**Kick-off: laser-guided vacuum and mop robot**

Households with mixed hard floors and rugs want one machine that vacuums and mops unattended. We will build 200,000 a year on our own appliance lines, which are set up for long runs, repeatable assembly and a screwdriver at each station. The choice of processes and suppliers is open.

**Size and mass**
- The body turns on the spot within a 390 mm circle. Only soft bristles may reach beyond it.
- It passes under furniture 115 mm off the floor and weighs 3.6 kg at most.

**Cleaning**
- Suction of at least 1,000 Pa.
- At least 400 ml of dirt and 200 ml of water. No water may run when the robot rests or the tank is out.
- Bristles sweep at least 40 mm beyond the body, for edges and corners.
- The owner empties the bin, fills the tank and clears hair from all brushes without tools.

**Driving**
- At least 0.25 m/s on hard floor.
- It crosses door sills 15 mm high and stops at stairs.
- Touching furniture, from ahead or either side, it turns away at 5 N or less.
- Guidance is by laser, safe to the eye (class 1, IEC 60825-1).

**Power**
- 14.4 V nominal, 22 W average draw, 1.7 hours on a charge.
- Full again within 5 hours from our existing dock, which gives 20 V, 1 A.

**Abuse**
- A cat, or a hand that leans on it, puts 100 N straight down on the highest part.
- Indoor use, with dust, hair and damp floors.

**What it must fit**
- Dock: two contacts under the nose, 77 mm apart and 130.5 mm ahead of the robot's centre.
- Mop plate: it plugs into two round sockets in the underside, 16 mm at the mouth, 171 mm apart and 89.5 mm behind the centre. It takes its water through them.

The designer's answer:

### What the brief turns into

At 3.2 kg the robot weighs 31 N. Three cases size it: driving on to a 15 mm sill, 100 N on the highest part, and 1.7 hours at 22 W. The last needs 37.4 Wh. At 200,000 a year almost every plastic piece can have its own injection mould, so clips, ribs and cable guides belong in the mouldings.

### A round body with the wheels across its middle

A square nose would reach into corners. But at 350 mm wide, inside a 390 mm turning circle, it could stand only √(195² − 175²) = 86 mm ahead of the wheels. The caster's well, the battery and the roller alone add up to 42 + 19 + 42 = 103 mm. So the body is round, 350 mm over the bumper, with tyres on a 240 mm track. Side brushes take the corners: their tips run on a 78 mm radius and reach 48 mm past the bumper.

From the nose back come caster, battery, roller, bin, fan and water tank. The board lies over the battery, far from the tank. The bin lifts out of the top and the tank pulls out of the rear.

The laser scanner could sit centrally over the bin. It is 38 mm tall with its motor, and with a 2 mm gap and a 3 mm cap above a bin lid at 76 mm it would end at 119 mm. Behind the bin, its motor sinks between bin and tank and the top is at 102 mm.

### Getting over a sill

The underside is 11 mm up at the front, so a 15 mm sill lifts the body and rigid wheels would lose the floor. Each wheel therefore hangs on a trailing arm that lets it drop 25.6 mm. The motor lies on the arm's pivot, where it hardly moves.

A tension spring of 0.7 mm wire with 44 coils has a rate of 0.28 N/mm. Stretched about 43 mm, with 2 N wound in, it pulls 14 N on a 38 mm horn. The axle is 50 mm from the pivot, so each tyre gets 14 × 38/50 = 10.6 N. At ride height both together carry at least 21 N of the 31.

The bumper's lower edge is at 19 mm, and a ramp of at most 30° leads from there to the underside. The frames of the charging contacts and side drop sensors stand out of it with 45° flanks. The caster runs ahead of the brush hubs and lifts them over. At the rear, a ramp on the roller's cage does the same for an 11 mm roller.

### Three gear stages in a narrow case

The motor runs at 5,600 rpm unloaded. Stages of 12:40, 12:42 and 12:56 give 54.4:1 and 85 rpm under load, which on a 70 mm tyre is 0.31 m/s. Two stages would need a last wheel of 88 teeth, and its case would hang less than 2 mm off the floor. With 56 teeth it clears by 12 mm.

Rated torque is 0.14 N m, or 0.14/0.035 = 4 N per wheel. Stall gives 0.55 N m, or 31 N for both wheels. Even with a friction of 1 the tyres grip with less than that, so they slip before the motors stall.

At stall the last mesh carries 0.55/0.0196 = 28 N. The gears alternate brass, acetal, nylon and acetal, so no plastic meshes with its own kind. The cases are PA6-GF30, and a sintered bush carries the steel axle.

### Roller, belt and hair

The roller is 166 mm long. A motor in line adds 58 mm, and the wheel wells leave 217 mm between them. So the motor lies above and parallel, and drives through a 2 mm pitch toothed belt, 1:1. At 0.05 N m the bristle tips push with 0.05/0.021 = 2.4 N.

The core is two identical ABS halves, welded, then drilled and tufted. Its driven end plugs on a hexagon. Its idle end has a bearing on a square cap, which the guard traps. Two latches free the guard, and the roller tips out by hand. The side brushes pull off split hexagon shafts.

### Air and water kept apart

Air passes the roller, a 60 × 14 mm throat, the bin and the filter before it reaches the fan, so the fan stays clean. Bin bay, upper plenum and tank bay are one ABS moulding, the chassis. Foam gaskets seal throat, outlet, filter, bin lid and fan.

Gravity feed would drip at rest. A small diaphragm pump gives 1 to 4 ml a minute instead, and a slit valve shuts as the tank leaves its probe. A 0.5 mm nozzle in each mop socket shares the flow.

### Feeling furniture

A half-ring bumper hangs on four tabs. Two have hooks at 45°, so a knock from ahead works both switches and one from the side works that side's switch. A stainless leaf, 0.3 × 8 mm with 40 mm wings, has 0.33 N/mm over both wings. It pushes with 2 N at rest and 3.3 N after the 4 mm travel.

### A hand on the turret

The PC-ABS cap is 3 mm thick on three posts at 35 mm radius. Treated as a disc held all round at that radius, it sinks about 1 mm under 100 N in the middle. Three posts let it sink somewhat more, and the head is 2 mm below. Four chassis pillars take the load from the cover. At the cap's middle it acts 103 mm behind the axle, and at the cap's rear edge as far back as the rear roller, 139 mm behind. So that roller carries 100 × 103/139 = 74 N, and at worst all 100 N.

### Battery, board and leads

Four 18650 cells of 3.0 Ah hold 14.4 × 3.0 = 43.2 Wh. With 2.6 Ah they would hold 37.4 Wh, just the need, and fall short as they age. Laid flat, the pack is 37.5 mm deep, and only 33 mm lies between the caster's well and the roller's opening, walls included. Two by two on edge, it takes 19 mm. It plugs into a blade socket as it is pushed home.

The board has 18 keyed sockets along its edges. Moulded forks hold the leads of the wheels and of the rear drop sensors, and those to the wheels have a free loop at the arm's pivot. Motors, fan, pump, scanner, sensors and pack are bought.

### Building and servicing it

These go into the bottom shell, mostly from above: sensors, caster, side drives, arms and housings, roller drive, chassis, fan, scanner and board. The bumper hangs on, bin and lid go in, then the top closes with six screws from below. Battery, roller, guard and brushes follow from underneath. The battery can be changed without opening the body.

### Check against the brief

- **Turning circle:** met, 352 mm of 390.
- **Height:** met, 102 mm of 115.
- **Mass:** 3.2 kg against 3.6 is a design figure, and water may add 0.23 kg. All pieces, board and leads are to be added up.
- **Suction:** the fan is rated at 1,200 Pa; at the floor, to be tested. The plenum closes between shell and chassis without a gasket and may leak.
- **Dirt:** missed. By estimate the bin holds about 320 ml ahead of the filter, not 400. Before release, bin and bay must grow wider toward the wheel wells, by how much is to be worked out; the pump, the power switch, the bin switch, the lid's magnets and the leads there will have to move.
- **Water:** about 230 ml by estimate, to be tested.
- **No water at rest or with the tank out:** to be tested. The full tank stands up to 47 mm above the nozzles; the pump's valves must hold that back, or a shut-off valve is needed. Hard water may clog the fine nozzles.
- **Sweep:** met, 48 mm against 40.
- **Cleaning without tools:** met: bin, tank, roller and side brushes come off by hand.
- **Speed:** met, 0.31 m/s against 0.25. At full rated torque the motor falls to 103 × (1 − 0.14/0.55) = 77 rpm at the wheel, which is still 0.28 m/s.
- **Sill:** to be tested. The caster fork's dome meets the edge at close to 50°, steeper than the nose ramp.
- **Stairs:** five drop sensors, to be tested.
- **Touch force:** to be tested. The spring gives 3.3 N from ahead; switches and friction add to it. From the side, where a hook also slides at 45°, the force has yet to be worked out.
- **Laser:** specified as class 1; the supplier's proof to IEC 60825-1 is still to come.
- **Voltage:** met, 14.4 V.
- **Average draw:** to be tested. The fan takes 12 W and the roller up to 12 W, so 22 W holds only while the drives run well below their ratings. Their mean loads must be summed before release.
- **Run time:** to be tested. It is 43.2/22 = 1.96 h with a new pack fully used, and still 1.7 h at 87% of that capacity. A pack aged beyond that falls short; the buyer must say whether it too has to last 1.7 h, which would take cells of more than 3.0 Ah.
- **Charging:** 3.0 Ah at 0.74 A is 4.1 h plus the final taper, to be tested.
- **100 N:** to be tested. That the cap stays clear of the head isn't shown: its sink on three posts, plus the cover's, must be calculated against the 2 mm gap. One pillar stands on the tank bay's roof, 0.6 mm above the tank's lid.
- **Dock and mop plate:** met on the given centres. How firmly the mop plate holds in plain sockets is to be tested.
- **Dust, hair and damp floors:** to be tested. The wheels' gear cases have no seal at the axle; whether they need one is to be settled.

The change to the bin isn't in the model yet: it still has the bin of about 320 ml, with its bay and the parts around it unchanged.

Two more points stay open. The roller doesn't float, so deep rugs load it more; how much is to be checked against its motor's 0.05 N m. The wheels have no brake, so on a slope only gear friction holds the robot, and shorted motors merely slow it once it rolls. We must ask the buyer whether it has to stand on one.

design.py (build123d, millimetres) builds the pieces and their assembly, and ends with product, the parts list, where each made piece names the folder of its shop programs. Its other words: bodies: what moves as one, the first standing still; joins: how the copies of a body hold; joints: a tree, each at 0 in the pose drawn; stops: copies that meet at the end of a range; couples: gears, screws, belts and cables; followers: pushed along until they touch; rolls: how it runs on the floor; springs: their two ends; cables: drawn only; order: each copy with the way it comes from, and how far; show: about six seconds of the product at work; along: threaded on before the wire is fixed; bends: pressed aside as the other moves; limbs: a latch, tab or flap that bends as part of its piece; yearly: how many are made in a year; spec: the ratings, loads, sizes and flows of such a product; drives: what moves each axis. Part 1 of 5:

FILE: design.py
"""Round, laser-guided vacuum and mop robot. It stands on its wheels with its nose toward -y; its left is +x."""
import functools
import math

from build123d import *


ADD, CUT, KEEP = Mode.ADD, Mode.SUBTRACT, Mode.INTERSECT
SIDES = (1, -1)  # left, right

# Mouldings and screws
WALL, SHELL_WALL = 2.4, 3
DRAFT = 0.6  # degrees
SCREW, SMALL_SCREW = 2.9, 2.2  # ISO 7049 pan-head screws for plastics
SCREW_L, SMALL_SCREW_L = 9.5, 6.5
PILOT = {SCREW: 2.3, SMALL_SCREW: 1.7}
CLEAR = {SCREW: 3.2, SMALL_SCREW: 2.5}
BOSS = {SCREW: 6.2, SMALL_SCREW: 4.8}
SPIGOT_D, SPIGOT_H, LEAD_IN = 4.6, 1, 0.4

# Bottom shell
BODY_R = 171
FRONT_Z, REAR_Z = 11, 8  # underside ahead of and behind the ramp
RAMP_Y = (-3, 7)
REAR_FLAT_R, REAR_CREASE_R = 150, 162
NOSE_RAMP = [(138, FRONT_Z), (145, 15), (152, 18.5)]  # radius, height: 30 degrees at most, right up to the bumper
NOSE_R, NOSE_Y, NOSE_X = 158, 6, 155  # the step that the bumper strip runs against, and its flats at the sides
FRONT_R, FRONT_Y = 163, 5  # wall behind the bumper
LEDGE_Z = 22
RIM_Z, TOP_Z, HEIGHT = 77, 81, 102  # top of the shell, of the cover and of the turret
SEAT_Z = 20  # chassis, roller housing and bin stand here
COLLAR_Z = 19  # collars round the openings in the floor
SCREW_WELLS = [(s * x, y) for x, y in ((76.5, -125), (162, 14), (110, 114)) for s in SIDES]
SCREW_WELL_D, TOWER_Z = 7.5, 68
MOP_SOCKETS, MOP_SOCKET_D, MOP_SOCKET_Z = [(s * 85.5, 89.5) for s in SIDES], 16, 16
NOSE_NOTCH_ANGLES = (0, *[s * a for a in (21, 24, 27) for s in SIDES])
FLOOR_RIB, GUSSET_ANGLES = 1.8, (32, 58, 122)
VENT_X, VENT_Y, VENT_ZS = -128, (69, 103), range(31, 62, 5)  # exhaust slots

# Top shell, under the cover
DECK_Z, DECK_RIB_Z, DECK_BOSS_Z = 74, 70, 73.6
DECK_SCREWS = [(0, -45), (0, -136), *[(s * x, y) for x, y in ((122, 80), (112, -95)) for s in SIDES]]

# Drop sensors: middle, height of the face, turn
SENSOR_L, SENSOR_W, SENSOR_H, SENSOR_STEP = 30, 7, 6, 4
SENSOR_NECK_L, SENSOR_CATCH = 28.8, 2  # its clips catch under this neck
DROP_SENSORS = [(0, -146.3, 19, 0), *[(s * 134.6, -64.5, 15.5, s * 62) for s in SIDES], *[(s * 153.5, 48, 18, s * 107) for s in SIDES]]
WALL_SENSOR_W, WALL_SENSOR_H, WALL_SENSOR_Z, WALL_SENSOR_ANGLE = 16, 7, 61.3, 213  # looks out ahead of the right wheel

# Charging pads
PAD_X, PAD_Y, PAD_W, PAD_L, PAD_Z, PAD_T = 38.5, -130.5, 18, 12, 10.3, 0.4
PAD_SCREW_X, PAD_EAR_W, PAD_EAR_X = 13, 7, 16

# Battery: four 18650 cells, two by two, standing on edge
PACK_L, PACK_T, PACK_H, PACK_Y = 132, 19, 37.5, -86.5
PACK_BAY_Z = 51.5
PACK_SOCKET_X, BLADE_PITCH, SOCKET_H, SOCKET_EAR = 58, 3.96, 3.6, 13.2  # the pack plugs in as it is pushed home
COVER_X, COVER_Y, COVER_T = 72, (-122.5, -69), 2
COVER_SCREWS = [(s * 41, -72.3) for s in SIDES]
TONGUE_W, TONGUE_L = 12, 3  # two tongues hook the cover's front edge in behind the charging pads

# Caster and rear roller
CASTER_Y, CASTER_WELL_D, CASTER_D, CASTER_TRAIL = -120, 42, 40, 7
CASTER_WHEEL_D, CASTER_WHEEL_END_D, CASTER_WHEEL_W = 19, 14, 20
CASTER_RIM_Z, CASTER_ROOF_Z, CASTER_BOSS_Z, STEM_D, STEM_Z = 26, 30, 41, 4, 21
STEM_GROOVE_D, STEM_GROOVE = 3.2, (41.2, 41.85)  # for a DIN 6799 3.2 clip
PIN_D, PIN_L = 3, 30  # ISO 2338
REAR_ROLLER_Y, REAR_ROLLER_D, REAR_ROLLER_W = 142.2, 11, 20
CAGE_X, CAGE_Y, CAGE_TAB_X, CAGE_TAB_Y = 22, (132, 150), 11.5, 125
CAGE_FACE_Z, CAGE_ROOF_Z, CAGE_SCREW_Y = 8.5, 17, 131.5
CAGE_SKID_Z, CAGE_SKID_ANGLE = 2.5, 30  # its tab is a ramp that lifts the roller on to a sill

# Drive wheels
TRACK, TYRE_D, TYRE_W, TREAD_BLOCKS, TREAD_DEPTH, HUB_D = 240, 70, 18, 20, 2.5, 58
WELL = [(108.4, -40.5), (130.4, -40.5), (130.4, -32), (148.4, -32), (152, 0), (152, 18), (144.5, 40), (130.4, 40), (130.4, 52), (108.4, 52)]
WELL_WALL = 2.2
CASE_X, CASE_H, CASE_FLOOR, CASE_WALL, CASE_LID = 130, 13.9, 1.8, 1.7, 2
PIVOT_Y, PIVOT_Z, ARM_DROP = -47, 36, 31  # the arm swings about the motor's axis, in degrees
AXLE = (50, -1)  # behind and just below the pivot
STAGES = [(0.5, 12, 40), (0.6, 12, 42), (0.7, 12, 56)]  # module, pinion, wheel: 54.4 to 1
STAGE_Z = [(10.6, 13.6), (7.3, 10.3), (2.1, 6.5)]
OUTPUT_HUB_Z = 10
SHIFT, BACKLASH, FIRST_GEAR_ANGLE = 0.3, 0.1, 23
WHEEL_SHAFT_D, WHEEL_SHAFT_FLAT, BOND_GAP = 2, 0.8, 0.02  # the pinion is keyed by the flat and set with retaining compound
GEAR_PIN_D, GEAR_PIN_L, GEAR_PIN_ZS = 2, 14, (1, -1.5)  # ISO 2338
BUSH_SHOULDER = 1.1
AXLE_D, AXLE_TIP_D, AXLE_HEAD, AXLE_HEAD_H = 5, 4.5, 8, 3
BUSH_D, BUSH_L = 9, 8  # sintered bush 5 x 9 x 8
WHEEL_MOTOR_D, WHEEL_MOTOR_L, WHEEL_MOTOR_SCREW = 24.4, 23, 8.5
JOURNAL_D, JOURNAL_L, STUB_D = 27.8, 24.5, 6
HORN_W, HORN_T, HORN_EYE, HORN_HEEL = 6, 4, 38, (6.5, 32.5)
HOUSING_ROOF_Z, HOOD_Z, HOUSING_EAR_T = 60.3, 73.7, 3.5
HOUSING_SCREWS = [(114, -70.5), (101.5, -5), (120, 59)]
SPRING_D, SPRING_WIRE, SPRING_L, SPRING_FREE, SPRING_COILS = 6.5, 0.7, 78, 42, 44  # SPRING_L lies between horn and bridge
SPRING_TENSION = 2  # newtons that are wound in
ANCHOR_RIB_X, ANCHOR_RIB_L, ANCHOR_RIB_Z = (2.3, 4.1), 16, 71  # two gussets brace the spring's bridge

# Side brushes
BRUSH_X, BRUSH_Y, BRUSH_R, BRUSH_HUB_D, BRUSH_ARM_R = 105, -98, 78, 25, 26
BRUSH_ANGLES, BRUSH_FLOOR_R = (-64, 7), 50
BRUSH_Z, BRUSH_ARM_Z, BRUSH_CORE_D, BRUSH_CORE_H, BRUSH_HEX, BRUSH_LEDGE = 5.5, 2.3, 16, 12, 5, 2
DISH_R, DISH_Z = 32, 20
SIDE_DRIVE_Z, SIDE_DRIVE_EAR_Z, SIDE_DRIVE_EARS, SIDE_DRIVE_MOTOR = 25, 7, [(4, 19), (4, -19), (22, -20)], 17

# Main roller and guard
ROLLER_X, ROLLER_Y, ROLLER_Z, ROLLER_L = -10, -44, 20, 166
ROLLER_D = 42  # over the free bristles, which the floor bends by 1
ROLLER_PRESS, BRUSH_PRESS = 0.4, 0.3  # the bristles of roller and side brushes are drawn as bent, and so far into the floor
CORE_D, CORE_COLLAR_D, CORE_COLLAR_L, CORE_RIDGE = 19, 21, 6, 0.5
BRISTLE_ROWS, BRISTLE_TWIST, BRISTLE_ANGLE = 4, 95, 25
TUFTS, TUFT_PITCH, TUFT_D, TUFT_DEPTH, TUFT_RIB = 25, 6.2, 2.2, 4.5, 3.2  # each tuft is stapled into a rib of the core
TUNNEL_R, TUNNEL_X, TUNNEL_WALL = 22, (-99.8, 78.5), 2.2
THROAT_W, THROAT_Z, THROAT_Y = 60, (25, 39), -16
TUNNEL_SCREWS = [(-76, -72.6), (86, -23)]
DRIVE_HEX, DRIVE_SHAFT_D, DRIVE_BEARING_X, PULLEY_X = 7, 4, 77, 85.2
DRIVE_HEAD_Z, DRIVE_SEAT_D = (-7.2, -2), 4.005  # seat 4 k5
MOTOR_SHAFT_FLAT, CLIP_GROOVE_W = 1.5, 0.65
BEARING_684, BEARING_6805 = (4, 9, 4), (25, 37, 7)  # bore, outside, width
BELT_PITCH, BELT_TEETH, BELT_W, PULLEY_TEETH, PULLEY_L, PULLEY_FLANGE_D = 2, 55, 6, 16, 8, 12.4  # round-tooth 2 mm belt
BELT_LEAN, ROLLER_MOTOR_D, ROLLER_MOTOR_SCREW = 18, 28, 9.5
BELT_COVER_X, BELT_COVER_W, BELT_COVER_WALL, BELT_COVER_EAR_X, BELT_COVER_EAR = (84.3, 98), 19, 1.6, 86.5, 13
CAP_W, CAP_T, IDLE_LIP = 12, 2.6, 1.2
GUARD_X, GUARD_Y, GUARD_Z, GUARD_LAND = (-100.5, 80), (-71.5, -5.5), 8.6, 1.5
MOUTH_X, MOUTH_Y = (-87, 67), (-63.2, -24.8)
LATCH_XS, LATCH_W, LATCH_TOP, CATCH_Z, BARB = (-77, 57), 15, 19.6, 14.4, 0.7
HOOK_XS, HOOK_Y, HOOK_W, HOOK_TOE, HOOK_PLAY = (-93, 72), -65.8, 7, 2, 0.3
GUARD_ROCK_Y, GUARD_SWING = -68.3, 8  # it swings open on this line, by so many degrees
LIP = [(-25.2, 8.6), (-18, 8.6), (-18, 7.4), (-22.4, 7), (-26.2, 0.2), (-27.2, 0.2), (-24.6, 7)]  # section of the rubber lip, which skims the floor

# Bumper
BUMPER_R, BUMPER_Y, BUMPER_WALL, BUMPER_Z, BUMPER_TRAVEL = 175, 2, 3, (19, 76.6), 4
BUMPER_SIDE_PLAY = 3
STRIP_R, STRIP_T, STRIP_RECESS, STRIP_SCREW_R, STRIP_SCREW_STEP = 171, 2.6, 1.3, 168, 24
TAB_W, TAB_Z, TAB_AT, TAB_ANGLE = 12, 70, (65, -136.5), 45  # slanted hooks: a knock from ahead or from their side pushes them in
END_TAB_X, END_TAB_Y = 152, (-36, -26)  # these carry the bumper's ends
LEAF_Y, LEAF_Z, LEAF_W, LEAF_T, LEAF_FLAT, LEAF_WING, LEAF_ANGLE = -157.7, 50, 8, 0.3, 16, 40, 8
LEAF_R, LEAF_PRELOAD = 3, 9  # 2 N at rest and 3.3 N pressed
EYE_W, EYE_H, EYE_Z, EYE_SEAT_R = 36, 8, 66, 173.4  # window for the infrared lamps and the dock's beam
LIGHT_BAR_X, LIGHT_BAR_Y = (6.5, 10), (-165.2, -150.5)  # two bars shade the receivers from the lamps' reflection in the window

# Lever microswitches 13 x 6
SWITCH_L, SWITCH_H, SWITCH_T, SWITCH_PITCH, SWITCH_HINGE, SWITCH_REACH = 12.8, 6.5, 5.8, 6.5, (-5.4, 5.3), 10.8
SWITCH_PIN_D, SWITCH_PLAY = 2.04, 0.2  # each is pressed on two pins, and lies under a rib of the piece above it
SWITCH_FREE, SWITCH_PRESSED = 12.5, 4.5  # slope of the lever; it changes over midway
BUMPER_SWITCH_Z, BIN_SWITCH = 62, (-81.5, 41, 24)

# Bin, air ways and fan
BIN_X, BIN_Y, BIN_TOP, BIN_WALL, BIN_LID_Z = 76, (-14.5, 53.9), 72.4, 2.4, 73.8
BIN_NOTCH_X, BIN_NOTCH_YS, BIN_KEY_Y, BIN_KEY_Z = 71, ((14, 38), (14, 28)), 34, 50  # for the lid's straps; the left one takes the bay's key too
STRAP_Y, STRAP_W, STRAP_T, STRAP_CATCH_W, STRAP_CATCH_Z = 21, 12, 1.6, 4, 60
BIN_GUIDE_X, BIN_GUIDE_YS = 75.4, ((-2, 44), (-2, 31))
BAY_X, BAY_Y, BAY_TOP = 77, (-15.5, 55), 71
SHELF_X, SHELF_Y = 104, (-17.7, 61.5)
OUTLET_X, OUTLET_Z = (-64, 16), (25, 34)
GASKET_W, GASKET_T, OUTLET_GASKET_T, LID_GASKET_T = 3, 3, 2, 2  # each is squeezed by a quarter to a third
FILTER_X, FILTER_Y, FILTER_H, FILTER_DRAFT = (-72.5, 39.5), (33, 43), 50, 0.5  # at its foot
FILTER_GASKET_W, FILTER_GASKET_T, FILTER_SEAT_Y = 3.5, 3, 45.5
FAN_AT, FAN_Z, FAN_D, FAN_H, FAN_INLET_D, FAN_EAR_R, FAN_EAR_Z, FAN_EAR_ANGLES = (-54, 99), 38.4, 70, 19, 30, 40, 6, (150, -45, 50)
FAN_MOUTH_X, FAN_MOUTH_Y, FAN_GASKET_D = -44, (-33, -11), 38
DUCT_X, DUCT_Y, DUCT_Z, DUCT_WALL, DUCT_R, DUCT_SOCKET = -156, (64, 106), (25, 68), 1.5, 167.1, 6.5
DUCT_GATE = (97, 46.5)
EXHAUST_FOAM, EXHAUST_FOAM_X = (39.4, 40.4, 8), -118  # 3 m/s through it at 5 l/s
PLENUM = [(-73.5, 55), (22, 55), (22, 67, 4), (-30, 91, 10), (-40, 118.5, 14), (-73.5, 118.5, 18)]
CHASSIS_SCREWS = [(-79, 66), (-45, 131), (87, 121), (52, 66)]

# Tank and water
TANK_X, TANK_TONGUE_X, TANK_Y, TANK_STEP_Y, TANK_Z, TANK_WALL = 78, -14, 92, 139, (24, 61.6), 2
TANK_ROOF_Z, TANK_BAY_R = 64.6, 159
TANK_CATCH_AT, TANK_CATCH_W, TANK_CATCH_L, TANK_CATCH_DEPTH = (8, 103), 12, 25, 1.1  # holds 13 N; the full tank weighs 3.2
TANK_GRIP_W, TANK_GRIP_DEPTH, TANK_GRIP_LIP = 50, 16, 10  # three fingers hook behind the lip
FILLER_AT, FILLER_D = (35, 125), 16
PLUG_TAB_W, PLUG_TAB_R, SCOOP_R, SCOOP_W, SCOOP_DEPTH = 10, 24, (13, 36), 16, 8
VALVE_X, VALVE_Z, VALVE_D = 64, 31, 7
PUMP_AT, PUMP_Z, PUMP_EARS = (92, 24), 20, [(-5, -21), (5, -21)]
PUMP_PORTS, PUMP_TAG_X = [(-4, 11), (4, 4)], 1.5  # inlet, outlet; solder tags

# Laser, lid, button, loudspeaker and board
LASER_Y, LASER_Z, LASER_HEAD_D, LASER_EARS, LASER_MOTOR = 106, 71.4, 62, [(26, 34), (-26, 34), (38, -6), (-12, -38)], (28, -32)
LASER_PULLEYS, LASER_BELT_Z, LASER_BELT_D = (54, 9), 4.5, 1.5
TURRET_D, TURRET_FOOT_Z, TURRET_SKIRT_Z, TURRET_POST_R, TURRET_POST_ANGLES = 78, 84.4, 96, 35.2, (90, 210, 330)
TURRET_CAP_T, TURRET_GAP, TURRET_PILLARS = 3, 2, [(-3, 64.7), (41, 90), (-36, 137), (40, 138)]  # the pillars lead a load on it into the chassis
LID_X, LID_FRONT, HINGE_Y, HINGE_Z, HINGE_D, LID_SWING = 99, -20, 56.5, 76.4, 4, 100
MAGNET_D, MAGNET_T, MAGNET_GAP, MAGNETS = 6, 2, 0.3, [(s * 88, -7) for s in SIDES]  # two pairs, 4 N each, keep the lid shut upside down
BUTTON_Y, BUTTON_D, BUTTON_FLANGE_Z, BUTTON_TRAVEL, BUTTON_PLAY = -110, 20, 75, 0.3, 0.5
ROCKER_AT = (90, 22)
SPEAKER_AT, SPEAKER_Z, SPEAKER_D = (57, 120), 74, 28
BOARD_Z, BOARD_T = 60, 1.6
BOARD = [(-70, -76), (48, -76), (48, -94), (70, -94), (70, -117), (38, -117), (38, -144), (30, -150), (-30, -150), (-38, -144),
         (-38, -117), (-70, -117)]
BOARD_SCREWS, BOARD_REST_X, BOARD_REST_Y = [(-46, -92), (0, -92), (25, -92), (13, -133)], 24, -146
PLUGS = {  # keyed JST sockets along the board's edge: the middle of the mouth, and the way it faces
    **{name: (x, -76, 90) for name, x in (("right wheel", -62), ("laser", -48.5), ("fan", -36), ("speaker", -26.5), ("pump", -19),
                                          ("power", -10.5), ("left wheel", 1), ("roller", 11.5))},
    "battery": (48, PACK_Y, 0), "left brush": (70, -98.5, 0), "left harness": (70, -109, 0), "right brush": (-70, -98.5, 180),
    "right harness": (-70, -109.5, 180), "wall": (-70, -89.5, 180),
    "left bumper": (38, -123, 0), "right bumper": (-38, -123, 180), "dock": (38, -136, 0), "front drop": (-38, -136, 180),
}


# ---------------------------------------------------------------- sketches and features


def polar(r, angle, about=(0, 0)):
    return about[0] + r * math.cos(math.radians(angle)), about[1] + r * math.sin(math.radians(angle))


def disc(d, at=(0, 0)):
    return Face(Wire.make_circle(d / 2, Plane((at[0], at[1], 0), x_dir=(0, 1, 0), z_dir=(0, 0, 1))))


def outline(points, r=0):
    """A polygon whose corners (x, y) have the radius r, and (x, y, radius) their own."""
    if sum(a[0] * b[1] - a[1] * b[0] for a, b in zip(points, [*points[1:], points[0]])) < 0:
        points = points[::-1]
    face = Face(Wire.make_polygon([(p[0], p[1], 0) for p in points]))
    for p in points:
        if radius := p[2] if len(p) > 2 else r:
            face = face.fillet_2d(radius, [face.vertices().sort_by_distance((p[0], p[1], 0))[0]])
    return face


def rect(xs, ys, r=0):
    return outline([(xs[0], ys[0]), (xs[1], ys[0]), (xs[1], ys[1]), (xs[0], ys[1])], r)


def span(middle, size):
    return middle - size / 2, middle + size / 2


def wider(ends, by):
    return ends[0] - by, ends[1] + by


def across(side, inner, outer):
    return sorted((side * inner, side * outer))


def hexagon(across_flats):
    return outline([polar(across_flats / math.sqrt(3), 60 * k) for k in range(6)])


def flatted(d, flat):
    """A round with one flat, at that distance along +x."""
    return (disc(d) & rect((-d, flat), (-d, d))).face()


def grown(face, by):
    return Face(face.outer_wire().offset_2d(by, Kind.INTERSECTION))


def handed(points, side):
    return [(side * p[0], *p[1:]) for p in points]


def prism(face, z0, z1, draft=DRAFT, on=Plane.XY):
    """The face, set at z0 and drawn to z1; it narrows on the way by the draft."""
    way = Vector(0, 0, z1 - z0)
    solid = Solid.extrude(face.moved(Location((0, 0, z0))), way)
    if draft:
        walls = [f for f in solid.faces() if abs(f.normal_at().Z) < 0.5]
        solid = solid.draft(walls, Plane((0, 0, z0), z_dir=way), draft)
    return solid.moved(on.location)


def pad(faces, z0, z1, mode=ADD, draft=DRAFT, on=Plane.XY):
    """A drafted extrusion of one face or several: a pad, or with CUT a pocket whose mouth is at z0."""
    add([prism(f, z0, z1, draft, on) for f in (faces if isinstance(faces, list) else [faces])], mode=mode)


def rod(d, z0, z1, mode=ADD, at=((0, 0),), on=Plane.XY):
    """Plain cylinders: pins, or with CUT holes."""
    pad([disc(d, p) for p in at], z0, z1, mode, 0, on)


def turned(profile, mode=ADD, at=((0, 0),), on=Plane.XY):
    """A profile of (r, z) revolved about upright axes."""
    solid = Solid.revolve(outline(profile).moved(Plane.YZ.location), 360, Axis.Z)
    add([solid.moved(on.location * Location((p[0], p[1], 0))) for p in at], mode=mode)


def bosses(places, foot, top, screw=SCREW, mode=ADD):
    pad([disc(BOSS[screw], p) for p in places], top, foot, mode, -DRAFT)


def pilots(places, top, floor, screw=SCREW, mode=CUT):
    """Cored holes for tapping screws, each with a lead-in."""
    r, way = PILOT[screw] / 2, math.copysign(0.4, floor - top)
    taper = abs(floor - top) * math.tan(math.radians(DRAFT))
    turned([(0, top), (r + 0.3, top), (r + 0.05, top + way), (r + 0.05 - taper, floor), (0, floor)], mode, places)


def lead_in(d, z, way, at=((0, 0),), on=Plane.XY):
    """A chamfer on the mouth of a hole that runs from z along way (1 or -1)."""
    turned([(0, z), (d / 2 + LEAD_IN, z), (d / 2 - 0.1, z + way * (LEAD_IN + 0.1)), (0, z + way * (LEAD_IN + 0.1))], CUT, at, on)


def pins_up(d, foot, top, at):
    """Moulded pins with a lead-in."""
    turned([(0, foot), (d / 2, foot), (d / 2, top - LEAD_IN), (d / 2 - LEAD_IN, top), (0, top)], at=at)


def spigot_seats(pair, z):
    """They take the spigots on two bosses of the shell: a round one locates the piece, and a slot clocks it."""
    (x0, y0), (x1, y1), d = *pair, SPIGOT_D + 0.1
    slot = rect(span(0, d + 0.5), span(0, d), d / 2 - 0.05).moved(Location((x1, y1, 0), (0, 0, math.degrees(math.atan2(y1 - y0, x1 - x0)))))
    pad([disc(d, (x0, y0)), slot], z, z + SPIGOT_H + 0.1, CUT, 0)


def cable_fork(slot, foot, z, on):
    """A rib along x with a slot, in which a lead lies at the height z."""
    pad(rect(span(0, slot + 5), span(0, 1.8)), z + 4.5, foot, draft=-DRAFT, on=on)
    pad(rect(span(0, slot), span(0, 4)), z - 1.1, z + 5, CUT, -1, on)


def teeth(module, count, shift):
    """An involute spur gear of 20 degrees, with a tooth on +x."""
    pitch, angle = module * count / 2, math.radians(20)
    base, tip, root = pitch * math.cos(angle), pitch + module * (1 + shift), pitch - module * (1.25 - shift)
    involute = lambda a: math.tan(a) - a
    at_base = (math.pi / 2 + 2 * shift * math.tan(angle)) / count - BACKLASH / 4 / pitch + involute(angle)
    half = lambda r: math.degrees(at_base - involute(math.acos(min(base / r, 1))))
    radii = (root, (max(base, root) + tip) / 2 - 0.15 * module, tip)
    edges = []
    for k in range(count):
        a = 360 * k / count
        up, down = [polar(r, a - half(r)) for r in radii], [polar(r, a + half(r)) for r in radii[::-1]]
        edges += [Edge.make_three_point_arc(*up), Edge.make_line(up[-1], down[0]), Edge.make_three_point_arc(*down),
                  Edge.make_line(down[-1], polar(root, a + 360 / count - half(root)))]
    return Face(Wire(edges))


ALONG_X = Plane.YZ  # sketches of (y, z), drawn along +x
ALONG_Y = Plane.XZ  # sketches of (x, z), drawn along -y


# ---------------------------------------------------------------- places that follow from the sizes

BRISTLE_L = ROLLER_L / 2 - CORE_COLLAR_L - 0.5  # each way from the point of the V
TUFT_XS = [TUFT_PITCH * (k - (TUFTS - 1) / 2) for k in range(TUFTS)]
WHEEL_Y = PIVOT_Y + AXLE[0]
CENTRES = [m * (a + b) / 2 for m, a, b in STAGES]
FIRST_GEAR = polar(CENTRES[0], FIRST_GEAR_ANGLE)
GEAR_SPAN = math.dist(FIRST_GEAR, AXLE)
SECOND_GEAR_ANGLE = math.degrees(math.atan2(AXLE[1] - FIRST_GEAR[1],
                                            AXLE[0] - FIRST_GEAR[0]) + math.acos((CENTRES[1] ** 2 + GEAR_SPAN**2 - CENTRES[2] ** 2) / (2 * CENTRES[1] * GEAR_SPAN)))
SECOND_GEAR = polar(CENTRES[1], SECOND_GEAR_ANGLE, FIRST_GEAR)
AXLE_ANGLE = math.degrees(math.atan2(AXLE[1] - SECOND_GEAR[1], AXLE[0] - SECOND_GEAR[0]))
GEAR_ROOMS = [(at, m * (z + 2) + 0.8) for at, (m, _, z) in zip((FIRST_GEAR, SECOND_GEAR, AXLE), STAGES)]
CASE_SCREWS = [polar(23.6, -35, AXLE), polar(23.6, 60, AXLE), (16, 19.5)]
WHEEL_MOTOR_SCREWS = [polar(WHEEL_MOTOR_SCREW, FIRST_GEAR_ANGLE + a) for a in (90, -90)]
HUB_Z = span(TRACK / 2 - CASE_X, TYRE_W)
HORN_X = CASE_X + CASE_H - HORN_T / 2
SPRING_Y, SPRING_Z = PIVOT_Y + HORN_W / 2, PIVOT_Z + HORN_EYE
ANCHOR_Y = (SPRING_Y + SPRING_L + 0.4, SPRING_Y + SPRING_L + 4.6)
SADDLE_X = CASE_X + CASE_H + CASE_LID + 0.4
HOUSING_TOP = HOUSING_ROOF_Z + WELL_WALL
BELT_SPAN = (BELT_TEETH - PULLEY_TEETH) * BELT_PITCH / 2
ROLLER_MOTOR = polar(BELT_SPAN, 90 + BELT_LEAN, (ROLLER_Y, ROLLER_Z))
MOTOR_SEAT_X = TUNNEL_X[1] + 0.6
MOTOR_PLATE_X = MOTOR_SEAT_X + WALL
ROLLER_MOTOR_SCREWS = [(ROLLER_MOTOR[0] + s * ROLLER_MOTOR_SCREW, ROLLER_MOTOR[1]) for s in SIDES]
MOTOR_PULLEY_Z = span(PULLEY_X + PULLEY_L / 2 + 0.6 - MOTOR_SEAT_X, PULLEY_L)
BELT_MIDDLE = polar(BELT_SPAN / 2, 90 + BELT_LEAN, (ROLLER_Y, ROLLER_Z))
BELT_COVER_SCREWS = [polar(s * BELT_COVER_EAR, BELT_LEAN, BELT_MIDDLE) for s in SIDES]
CAP_X = ROLLER_X - ROLLER_L / 2 - 0.3 - CAP_T
STRIP_TOP = BUMPER_Z[0] + STRIP_T
STRIP_SCREWS = [polar(STRIP_SCREW_R, -90 + STRIP_SCREW_STEP * (k + 0.5), (0, BUMPER_Y)) for k in range(-4, 4)]
PAD_SCREWS = [(s * PAD_X + t * PAD_SCREW_X, PAD_Y) for s in SIDES for t in SIDES]
SOCKET_Z, SOCKET_SCREWS = PACK_BAY_Z + WALL, [(PACK_SOCKET_X, PACK_Y + s * SOCKET_EAR) for s in SIDES]
PUMP_SCREWS = [(PUMP_AT[0] + x, PUMP_AT[1] + y) for x, y in PUMP_EARS]
PROBE_SCREW, PROBE_EAR_Z = (VALVE_X - 8, TANK_Y - 8), VALVE_Z - 3
FAN_SCREWS = [polar(FAN_EAR_R, a, FAN_AT) for a in FAN_EAR_ANGLES]
LASER_SCREWS = [(x, LASER_Y + y) for x, y in LASER_EARS]
TURRET_POSTS = [polar(TURRET_POST_R, a) for a in TURRET_POST_ANGLES]
BOARD_TOP = BOARD_Z + BOARD_T
CEILING_Z = TOP_Z - WALL
MAGNET_Z = CEILING_Z - MAGNET_T - MAGNET_GAP
SENSOR_PLACES = [Location((x, y, z), (0, 0, turn)) for x, y, z, turn in DROP_SENSORS]
WALL_SENSOR = Location((*polar(FRONT_R, WALL_SENSOR_ANGLE, (0, FRONT_Y)), WALL_SENSOR_Z), (0, 0, WALL_SENSOR_ANGLE - 90))
CROSS_YS, ALONG_X_AT, OUTER_LANE = (-22, -25, -28, -31), BAY_X + 5.6, 101.5  # lanes of the leads: across the tunnel, beside the bin and beside the wheels
PLUG_Z, OUTER_LANE_Z, WHEEL_LANE = BOARD_TOP + 2.4, 50, -37
SIDE_DRIVE_PLACES = [Location((s * BRUSH_X, BRUSH_Y, SIDE_DRIVE_Z), (0, 0, math.degrees(math.atan2(-BRUSH_Y, -s * BRUSH_X)))) for s in SIDES]
SIDE_DRIVE_SCREWS = [tuple((place * Pos(*ear)).position)[:2] for place in SIDE_DRIVE_PLACES for ear in SIDE_DRIVE_EARS]


def lever_top(slope):
    return SWITCH_HINGE[1] + SWITCH_REACH * math.sin(math.radians(slope)) + 0.15


HOOKS = [Plane(Location((s * TAB_AT[0], TAB_AT[1], 0), (0, 0, s * TAB_ANGLE))) for s in SIDES]  # y points inward from a hook's face
HOOK_TRAVEL = BUMPER_TRAVEL * math.cos(math.radians(TAB_ANGLE))
BUMPER_SWITCH = (4, WALL + HOOK_TRAVEL + lever_top(SWITCH_PRESSED))  # from the left hook
DROP_SWITCH = (HORN_X - HORN_T / 2 - lever_top(SWITCH_PRESSED), PIVOT_Y + 9.8)  # the horn's side holds it in until the wheel has dropped 21


def on_arm(points, side):
    """Points of the left arm (rearward, upward) as they lie on the arm of that side."""
    return [(x, side * y) for x, y in points]


def arm_place(side):
    return Plane((side * CASE_X, PIVOT_Y, PIVOT_Z), x_dir=(0, 1, 0), z_dir=(side, 0, 0)).location


# ---------------------------------------------------------------- body


def nose_step(by=0.0, y=NOSE_Y):
    return (disc(2 * (NOSE_R + by), (0, y)) & rect(span(0, 2 * (NOSE_X + by)), (-200, 200))).face()


def shell_body(w):
    """The outside of the bottom shell, or with w = SHELL_WALL its inside."""
    with BuildPart() as nose:
        turned([(0, FRONT_Z + w), *[(r - w / 4, z + w) for r, z in NOSE_RAMP], (BODY_R, NOSE_RAMP[-1][1] + 1 + w), (BODY_R, RIM_Z), (0, RIM_Z)])
        pad(nose_step(-w), LEDGE_Z + w, 0, KEEP)
        pad(disc(2 * (FRONT_R - w), (0, FRONT_Y)), LEDGE_Z + w, RIM_Z + w, draft=-DRAFT)
        pad(rect(span(0, 400), (RAMP_Y[1] + 2, 200)), 0, HEIGHT, CUT, 0)
    with BuildPart() as body:
        turned([(0, REAR_Z + w), (REAR_FLAT_R - w / 3, REAR_Z + w, 8), (REAR_CREASE_R - w / 3, 18 + w), (BODY_R - 0.6 - w, 21 + 0.75 * w),
                (BODY_R - w, RIM_Z + w), (0, RIM_Z + w)])
        end = [(200, -200), (200, 18 + w), (REAR_FLAT_R, RAMP_Y[0] - 1 + w)]  # the rear half ends in a slanted face at each side
        pad(outline(end + handed(end, -1)[::-1]), 0, HEIGHT, CUT)
        for start, xs in ((RAMP_Y[0] + w / 6, span(0, 400)), (RAMP_Y[1] - 4 + w / 2, wider(LATCH_XS, w - LATCH_W / 2))):  # the ramp is steeper between the latches
            foot = RAMP_Y[1] + (w / 6 if xs[0] < -BODY_R else w / 2)
            pad(outline([(-20, 0), (-20, FRONT_Z + w), (start, FRONT_Z + w), (foot + (foot - start) / 3, REAR_Z - 1 + w), (foot + 4, 0)]),
                *xs, CUT, 0, ALONG_X)
        add(nose.part)
    return body.part


def dish(w):
    return [(0, 0), (DISH_R + 1 + w, 0), (DISH_R + 0.8 * w, FRONT_Z + 0.6 * w), (DISH_R - 11 + 0.4 * w, DISH_Z + w, 12 + w), (0, DISH_Z + w)]


def cover_outline(by=0.0):
    return outline([(-COVER_X - by, COVER_Y[0] - by, 10 + by), (COVER_X + by, COVER_Y[0] - by, 10 + by), (COVER_X + by, COVER_Y[1] + by),
                    (-COVER_X - by, COVER_Y[1] + by)])


def cage_outline(by=0.0):
    half = [(CAGE_TAB_X + by, CAGE_TAB_Y - by, 1.5 + max(by, 0)), (CAGE_TAB_X + by, CAGE_Y[0] - by), (CAGE_X + by, CAGE_Y[0] - by, 4 + by),
            (CAGE_X + by, CAGE_Y[1] + by, 4 + by)]
    return outline(half + handed(half, -1)[::-1])


def sensor_outline(length=SENSOR_L, by=0.0):
    return rect(span(0, length + 2 * by), span(0, SENSOR_W + 2 * by), 2.5 + by)


def rim_notches():
    """Openings in the shell's wall, open at the top: for the tank, the bumper's four tabs and the wall sensor."""
    notches = [prism(rect(span(0, 2 * TANK_X + 0.6), (TANK_STEP_Y + 1, 200)), TANK_Z[0], HEIGHT, -DRAFT),
               prism(rect(span(0, WALL_SENSOR_W + 0.3), (-6, 60)), 0, HEIGHT - WALL_SENSOR_Z, -DRAFT, Plane(WALL_SENSOR))]
    for s, hook in zip(SIDES, HOOKS):
        notches += [prism(rect(across(s, -TAB_W / 2 - 0.8, TAB_W / 2 + HOOK_TRAVEL + 0.8), (-70, 1)), TAB_Z, HEIGHT, -DRAFT, hook),
                    prism(rect(across(s, END_TAB_X, 200), wider((END_TAB_Y[0], END_TAB_Y[1] + BUMPER_TRAVEL), 0.5)), TAB_Z, HEIGHT, -DRAFT)]
    return notches


def exhaust_slots():
    return [prism(rect(VENT_Y, span(z, 3), 1.2), -BODY_R, VENT_X, 0.5, ALONG_X) for z in VENT_ZS]


def nose_openings():
    """Seat and screw hole of the bumper spring, a window for the infrared receivers and one for each lamp."""
    windows = [span(0, 2 * LIGHT_BAR_X[0]), *[across(s, LIGHT_BAR_X[1], EYE_W / 2 - 3) for s in SIDES]]
    depths = ((rect(span(0, LEAF_FLAT + 14), span(LEAF_Z, LEAF_W + 0.3)), -LEAF_Y), (disc(PILOT[SMALL_SCREW], (0, LEAF_Z)), -LEAF_Y - 6.8),
              *[(rect(xs, span(EYE_Z, EYE_H), 2), FRONT_R - 10) for xs in windows])
    return [prism(face, start, BODY_R, 0, ALONG_Y) for face, start in depths]


def tongue_windows():
    """Over the bar between a pad's opening and the battery cover's seat, and on through the seat."""
    front = PAD_Y + PAD_L / 2
    return [prism(rect(span(s * PAD_X, TONGUE_W + 1), (y, COVER_Y[0] + 7)), z, COLLAR_Z + 1, 0)
            for s in SIDES for y, z in ((front, CATCH_Z), (COVER_Y[0] - 0.28, FRONT_Z + COVER_T))]


def drive_relief():
    """Room for the roller's bearing boss and pulley."""
    return prism(disc(BEARING_684[1] + 4, (ROLLER_Y, ROLLER_Z)), TUNNEL_X[1] - 1, PULLEY_X + PULLEY_L + 1, 0, ALONG_X)


def pivot_bores(side):
    """The two bearings of a wheel arm, half in the shell and half in the wheel housing."""
    pivot = (PIVOT_Y, PIVOT_Z)
    return [prism(disc(JOURNAL_D - 0.3, pivot), *across(side, WELL[0][0] - 4, WELL[0][0] + 1), 0, ALONG_X),
            prism(disc(STUB_D + 0.2, pivot), *across(side, SADDLE_X - 1, SADDLE_X + 3), 0, ALONG_X)]

@functools.cache
def make_bottom_shell():
    brushes = [(s * BRUSH_X, BRUSH_Y) for s in SIDES]
    wells = [outline(handed(WELL, s), 1) for s in SIDES]
    mouth = rect(TUNNEL_X, span(ROLLER_Y, 2 * TUNNEL_R))
    pack = rect(span(0, PACK_L + 4), span(PACK_Y, PACK_T + 2), 2)
    pads = [rect(span(s * PAD_X, PAD_W + 0.8), span(PAD_Y, PAD_L + 0.7), 0.5) for s in SIDES]
    housing_screws = [p for s in SIDES for p in handed(HOUSING_SCREWS, s)]
    located = [*CHASSIS_SCREWS[::3], *TUNNEL_SCREWS], [p for s in SIDES for p in handed(HOUSING_SCREWS[::2], s)]
    cover_seat, cup_top = FRONT_Z + COVER_T, MOP_SOCKET_Z + WALL

    with BuildPart() as room:  # the inside, less all that stands on the floor
        add(shell_body(SHELL_WALL))
        turned(dish(WALL), CUT, brushes)
        with BuildPart(mode=CUT):  # battery bay, caster well and the frame round the roller
            pad(cover_outline(WALL), cover_seat + WALL, 0, draft=-DRAFT)
            pad(grown(pack, WALL), cover_seat, PACK_BAY_Z + WALL)
            pad(disc(CASTER_WELL_D + 2 * WALL, (0, CASTER_Y)), REAR_Z, CASTER_ROOF_Z + WALL)
            pad(disc(10, (0, CASTER_Y)), CASTER_BOSS_Z, CASTER_ROOF_Z, draft=-DRAFT)
            pad([grown(mouth, TUNNEL_WALL), *[rect(span(x, HOOK_W + 4), span(HOOK_Y - 2, 4)) for x in HOOK_XS]], SEAT_Z, 0, draft=-DRAFT)
            pad([grown(p, 1.6) for p in pads], COLLAR_Z, 0, draft=-DRAFT)
            bosses(PAD_SCREWS, 0, COLLAR_Z, SMALL_SCREW)
            bosses(COVER_SCREWS, 0, SEAT_Z, SMALL_SCREW)
            bosses(BOARD_SCREWS, CASTER_ROOF_Z, BOARD_Z, SMALL_SCREW)
            bosses(SOCKET_SCREWS, cover_seat, SOCKET_Z, SMALL_SCREW)
        with BuildPart(mode=CUT):  # the lower walls of the bin bay and of the plenum
            pad([rect(span(0, 2 * BAY_X + 3.4), wider(BAY_Y, 2.2), 3), outline(PLENUM)], SEAT_Z, 0, draft=-DRAFT)
            pad([rect(span(0, 2 * BAY_X - 1), wider(BAY_Y, -0.5), 1), plenum_room()], SEAT_Z, 0, CUT)
            pad(rect(wider(OUTLET_X, -0.2), (BAY_Y[1] - 0.5, BAY_Y[1] + 2.2)), SEAT_Z, OUTLET_Z[0])  # sill of the air outlet
            pad([rect(span(s * 35, 1.8), (10, 48)) for s in SIDES], SEAT_Z, 0, draft=-DRAFT)  # the bin stands on these ribs
            pad([rect(span(x, LATCH_W + 6), (GUARD_Y[1] - 3, 13.4), 1) for x in LATCH_XS], CATCH_Z, 0, draft=-DRAFT)
            pad(rect(span(BIN_SWITCH[0] - 0.2, 2.6), span(BIN_SWITCH[1], 11)), BIN_SWITCH[2], 0, draft=-DRAFT)
        with BuildPart(mode=CUT):  # wheel wells: a wall that is low under the arm, and two saddles for the arm's pivot
            pad([grown(outline(handed(WELL, s)), WELL_WALL) for s in SIDES], PIVOT_Z, 0, draft=-DRAFT)
            pad([rect(across(s, WELL[0][0], SADDLE_X), (PIVOT_Y, WELL[2][1] + 1)) for s in SIDES], COLLAR_Z, HEIGHT, CUT, -DRAFT)
            pad([rect(across(s, WELL[0][0] - WELL_WALL, WELL[0][0]), (PIVOT_Y - 17, WELL[0][1])) for s in SIDES], PIVOT_Z, 0, draft=-DRAFT)
            pad([rect(across(s, SADDLE_X, SADDLE_X + WELL_WALL), (PIVOT_Y - 7, WELL[2][1] - 1)) for s in SIDES], PIVOT_Z, 0, draft=-DRAFT)
            bosses(housing_screws, 0, PIVOT_Z)
            (_, (inner_x, inner_y), (rear_x, rear_y)), tower_y = HOUSING_SCREWS, SCREW_WELLS[2][1]
            ties = [((inner_x, WELL[0][0] - 1), span(inner_y, 4.4)), (span(rear_x, 4.4), (WELL[-1][1] + 1, rear_y)),
                    ((WELL[4][0] + 1, WELL[4][0] + 7), span(tower_y, 4.4))]
            pad([rect(across(s, *xs), ys) for xs, ys in ties for s in SIDES], PIVOT_Z - 1, 0, draft=-DRAFT)  # tie the bosses and the side towers to the wall
        with BuildPart(mode=CUT):  # screw towers, sensor collars and the backs of the pockets
            pad([disc(SCREW_WELL_D + 3.6, p) for p in SCREW_WELLS], REAR_Z, TOWER_Z)
            pad([rect(across(s, SCREW_WELLS[2][0], BODY_R), span(SCREW_WELLS[2][1], SCREW_WELL_D + 2)) for s in SIDES], TOWER_Z - 1,
                REAR_Z, draft=-DRAFT)  # ties the side towers to the wall
            add([prism(sensor_outline(SENSOR_L + 2, 1.6), SENSOR_H, -12, -DRAFT, Plane(place)) for place in SENSOR_PLACES])
            pad(cage_outline(WALL), 0, CAGE_ROOF_Z + WALL)
            pad([disc(MOP_SOCKET_D + 2 * WALL, p) for p in MOP_SOCKETS], 0, cup_top)
        with BuildPart(mode=CUT):  # ribs and posts
            pad([rect(span(40, 2), (124, BODY_R)), rect(span(-60, 2), (TANK_STEP_Y + 2, BODY_R))], TANK_Z[0], 0, draft=-DRAFT)  # tank rails
            pad([rect(across(s, *xs), span(y, FLOOR_RIB)) for xs, y in (((0, BAY_X), 29), ((97, 140), 72), ((97, 125), 100)) for s in SIDES],
                COLLAR_Z, 0, draft=-DRAFT)
            pad([rect(span(x, FLOOR_RIB), ys) for x, ys in ((112, (72, 100)), (-112, (72, 100)), (0, (-14, 54)), (30, (56, 108)),
                (-15, (90, 108)))], COLLAR_Z - 0.5, 0, draft=-DRAFT)
            pad([rect((BODY_R - 11, BODY_R), span(0, 1.2)).rotate(Axis.Z, a) for a in GUSSET_ANGLES], TANK_Z[1], REAR_Z, draft=-DRAFT)
            pad(rect(span(0, BOSS[SMALL_SCREW]), (-BODY_R, LEAF_Y + 7.4)), LEAF_Z + 6, 0, draft=-DRAFT)  # takes the screw of the bumper spring
            for s, hook in zip(SIDES, HOOKS):
                pad(rect(across(s, 0, 2), (-12, 0)), TAB_Z, 0, draft=-DRAFT, on=hook)  # the bumper's hook stops on this
                pad(rect(span(s * BUMPER_SWITCH[0], 9), span(BUMPER_SWITCH[1], 2.6)), BUMPER_SWITCH_Z, 0, draft=-DRAFT, on=hook)
            pad([rect(span(s * BOARD_REST_X, FLOOR_RIB), (-BODY_R, BOARD_REST_Y)) for s in SIDES], BOARD_Z, 0, draft=-DRAFT)
            pad([rect(span(s * sum(LIGHT_BAR_X) / 2, FLOOR_RIB), (-BODY_R, LIGHT_BAR_Y[1])) for s in SIDES], DECK_Z - 1, 0,
                draft=-DRAFT)  # the light bars run on to the board's edge
            pad(rect(span(TURRET_PILLARS[1][0], FLOOR_RIB), span(TURRET_PILLARS[1][1] - 3, 8)), SEAT_Z, 0, draft=-DRAFT)
            pad(rect(span(PUMP_AT[0], 14), span(PUMP_AT[1] + 10, 1.8)), PUMP_Z, 0, draft=-DRAFT)
            bosses(SIDE_DRIVE_SCREWS, 0, SIDE_DRIVE_Z + SIDE_DRIVE_EAR_Z)
            bosses(CHASSIS_SCREWS + PUMP_SCREWS + TUNNEL_SCREWS, 0, SEAT_Z)
            bosses([PROBE_SCREW], 0, PROBE_EAR_Z)

    with BuildPart() as shell:
        add(shell_body(0))
        with BuildPart():  # frames of the charging pads and the side drop sensors, with flanks that ride over a sill
            pad([rect(span(s * PAD_X, PAD_W + 5), (PAD_Y - 7.6, COVER_Y[0] - 0.7), 2) for s in SIDES], PAD_Z + PAD_T, COLLAR_Z, draft=-45)
            add([prism(sensor_outline(by=1.2), -0.2, SENSOR_STEP, -45, Plane(place)) for place in SENSOR_PLACES[1:3]])
            pad(nose_step(-0.5), LEDGE_Z, 0, KEEP)
        pad(rect((GUARD_X[1] + 2, GUARD_X[1] + 14), span(ROLLER_Y, 12), 1), FRONT_Z - 0.6, FRONT_Z + 1, draft=-20)  # low pad under the roller's pulley
        turned(dish(0), CUT, brushes)
        add(room.part, mode=CUT)
        pad([rect(wider(across(s, *LIGHT_BAR_X), -0.2), span(EYE_Z, EYE_H + 2)) for s in SIDES], -LEAF_Y, -LIGHT_BAR_Y[0], on=ALONG_Y)  # light bars
        with BuildPart(mode=CUT):  # battery bay, caster well and charging pads
            pad(cover_outline(0.3), FRONT_Z - 2, cover_seat)
            pad(pack, FRONT_Z, PACK_BAY_Z)
            pad(rect(span(PACK_SOCKET_X, 8.6), span(PACK_Y, 12.6), 1), PACK_BAY_Z - 1, BOARD_Z)
            pad(disc(CASTER_WELL_D, (0, CASTER_Y)), REAR_Z, CASTER_ROOF_Z)
            rod(STEM_D + 0.2, CASTER_ROOF_Z, CASTER_BOSS_Z, at=[(0, CASTER_Y)])
            rod(9, 0, DISH_Z + 2 * WALL, at=brushes)
            pad(pads, CATCH_Z, 0, draft=-DRAFT)
            pad(pads, CATCH_Z, COLLAR_Z + 1, draft=-DRAFT)
            add(tongue_windows())
        with BuildPart(mode=CUT):  # pocket of the rear roller, sockets of the mop plate, screw wells
            pad(cage_outline(), REAR_Z - 1, CAGE_ROOF_Z)
            rod(CLEAR[SCREW], REAR_Z, SEAT_Z, at=[(0, CAGE_SCREW_Y)])
            pad([disc(MOP_SOCKET_D, p) for p in MOP_SOCKETS], REAR_Z, MOP_SOCKET_Z)
            rod(4, REAR_Z, cup_top, at=MOP_SOCKETS)
            pad([disc(SCREW_WELL_D, p) for p in SCREW_WELLS], REAR_Z, TOWER_Z - WALL)
            rod(CLEAR[SCREW], TOWER_Z - WALL, TOWER_Z, at=SCREW_WELLS)
            add([prism(sensor_outline(), SENSOR_CATCH, -8, -DRAFT, Plane(place)) for place in SENSOR_PLACES])
            add([prism(sensor_outline(SENSOR_NECK_L), SENSOR_CATCH, SENSOR_STEP, 0, Plane(place)) for place in SENSOR_PLACES])
            add([prism(sensor_outline(SENSOR_L + 2), SENSOR_STEP, SENSOR_H, 0, Plane(place)) for place in SENSOR_PLACES])
            add([prism(sensor_outline(SENSOR_L + 2, 0.1), SENSOR_H, 16, -DRAFT, Plane(place)) for place in SENSOR_PLACES[:3]])
            toe = 1.2 - NOSE_RAMP[0][0]  # the rear edge of the front sensor's pocket lies back from a sill
            pad(outline([(toe, FRONT_Z - 0.2), polar(9, 150, (toe, FRONT_Z - 0.2)), (toe - 9, FRONT_Z - 0.2)]), *span(0, SENSOR_L), draft=0, on=ALONG_X)
            pad([disc(3.4, polar(NOSE_R, a - 90, (0, NOSE_Y))) for a in NOSE_NOTCH_ANGLES], 0, LEDGE_Z - 0.4)
        with BuildPart(mode=CUT):  # wheel wells
            pad(wells, COLLAR_Z, 0, draft=-DRAFT)
            pad(wells, COLLAR_Z, PIVOT_Z, draft=-DRAFT)
            add([bore for s in SIDES for bore in pivot_bores(s)])
            r = JOURNAL_D / 2 + 0.5
            for s in SIDES:  # room for the nose of the gear case
                pad(outline([(PIVOT_Y - r - 1.2, RIM_Z), (PIVOT_Y - r, PIVOT_Z - r, r - 0.5), (PIVOT_Y + 2, PIVOT_Z - r), (PIVOT_Y + 2, RIM_Z)]),
                    s * CASE_X, s * (SADDLE_X - 0.1), draft=0, on=ALONG_X)
        with BuildPart(mode=CUT):  # the roller's opening, and the catches of its guard
            pad([mouth, *[rect(span(x, LATCH_W + 1), (GUARD_Y[1] - 1.4, 2)) for x in LATCH_XS]], CATCH_Z, 0, draft=-DRAFT)
            pad([mouth, *[rect(span(x, LATCH_W + 1), (GUARD_Y[1] - 1.4, 4)) for x in LATCH_XS],
                 *[rect(span(x, HOOK_W + 1), (HOOK_Y - HOOK_TOE - 0.35, HOOK_Y + 1)) for x in HOOK_XS]], CATCH_Z, SEAT_Z, draft=-DRAFT)
            add(drive_relief())
            pad([rect(span(x, LATCH_W + 1.6), (0, 11), 1.5) for x in LATCH_XS], CATCH_Z - WALL, 0, draft=-DRAFT)  # room for a finger behind each latch
        with BuildPart(mode=CUT):  # openings in the wall
            add(rim_notches() + exhaust_slots() + nose_openings())
        with BuildPart():  # pins for the switches, and spigots that locate chassis, roller housing and wheel housings
            pins_up(SWITCH_PIN_D, BUMPER_SWITCH_Z, BUMPER_SWITCH_Z + 5,
                    [tuple(hook.from_local_coords((s * BUMPER_SWITCH[0] + t * SWITCH_PITCH / 2, BUMPER_SWITCH[1])))[:2]
                     for s, hook in zip(SIDES, HOOKS) for t in SIDES])
            pins_up(SWITCH_PIN_D, BIN_SWITCH[2], BIN_SWITCH[2] + 5, [(BIN_SWITCH[0], BIN_SWITCH[1] + t * SWITCH_PITCH / 2) for t in SIDES])
            for places, z in zip(located, (SEAT_Z, PIVOT_Z)):
                pins_up(SPIGOT_D, z, z + SPIGOT_H, places)
        with BuildPart(mode=CUT):  # cored holes for the screws
            pilots(located[0], SEAT_Z + SPIGOT_H, FRONT_Z + 1.2, mode=ADD)
            pilots(located[1], PIVOT_Z + SPIGOT_H, DISH_Z, mode=ADD)
            pilots(housing_screws[1::3], PIVOT_Z, DISH_Z, mode=ADD)
            pilots(SIDE_DRIVE_SCREWS, SIDE_DRIVE_Z + SIDE_DRIVE_EAR_Z, DISH_Z + 1.5, mode=ADD)
            pilots(CHASSIS_SCREWS[1:3], SEAT_Z, FRONT_Z + 1.2, mode=ADD)
            pilots(PUMP_SCREWS, SEAT_Z, FRONT_Z + 0.8, mode=ADD)
            pilots([PROBE_SCREW], PROBE_EAR_Z, FRONT_Z + 1, mode=ADD)
            pilots(BOARD_SCREWS, BOARD_Z, SOCKET_Z + 0.3, SMALL_SCREW, ADD)
            pilots(SOCKET_SCREWS, SOCKET_Z, SOCKET_Z - 8, SMALL_SCREW, ADD)
            pilots(PAD_SCREWS, COLLAR_Z, COLLAR_Z - 6.8, SMALL_SCREW, ADD)
            pilots(COVER_SCREWS, cover_seat, SEAT_Z - 1.2, SMALL_SCREW, ADD)
    return shell.part


def plenum_room():
    """The air way from the bin's outlet to the fan's inlet, seen from above."""
    return grown(outline(PLENUM), -WELL_WALL)


def tank_outline(by=0.0, r=BODY_R - 0.2):
    """The tank from above: a crescent in the rim, and a tongue that runs forward beside the fan."""
    x, corner = TANK_X + by, max(3 + by, 1)
    corners = [(x, 200), (x, TANK_Y - by, corner), (TANK_TONGUE_X - by, TANK_Y - by, corner),
               (TANK_TONGUE_X - by, TANK_STEP_Y - by, max(5 - by, 1)), (-x, TANK_STEP_Y - by), (-x, 200)]
    return (outline(corners) & disc(2 * r)).face()


def tank_catch(by=0.0):
    """The section of the catch's nose, with flanks of 45 degrees; widened, of its groove."""
    y, tip = TANK_CATCH_AT[1], TANK_Z[1] + WALL - TANK_CATCH_DEPTH - by
    flank = TANK_ROOF_Z - tip
    return outline([(y - 0.2 - by, tip), (y + 0.2 + by, tip), (y + 0.2 + by + flank, TANK_ROOF_Z), (y - 0.2 - by - flank, TANK_ROOF_Z)])
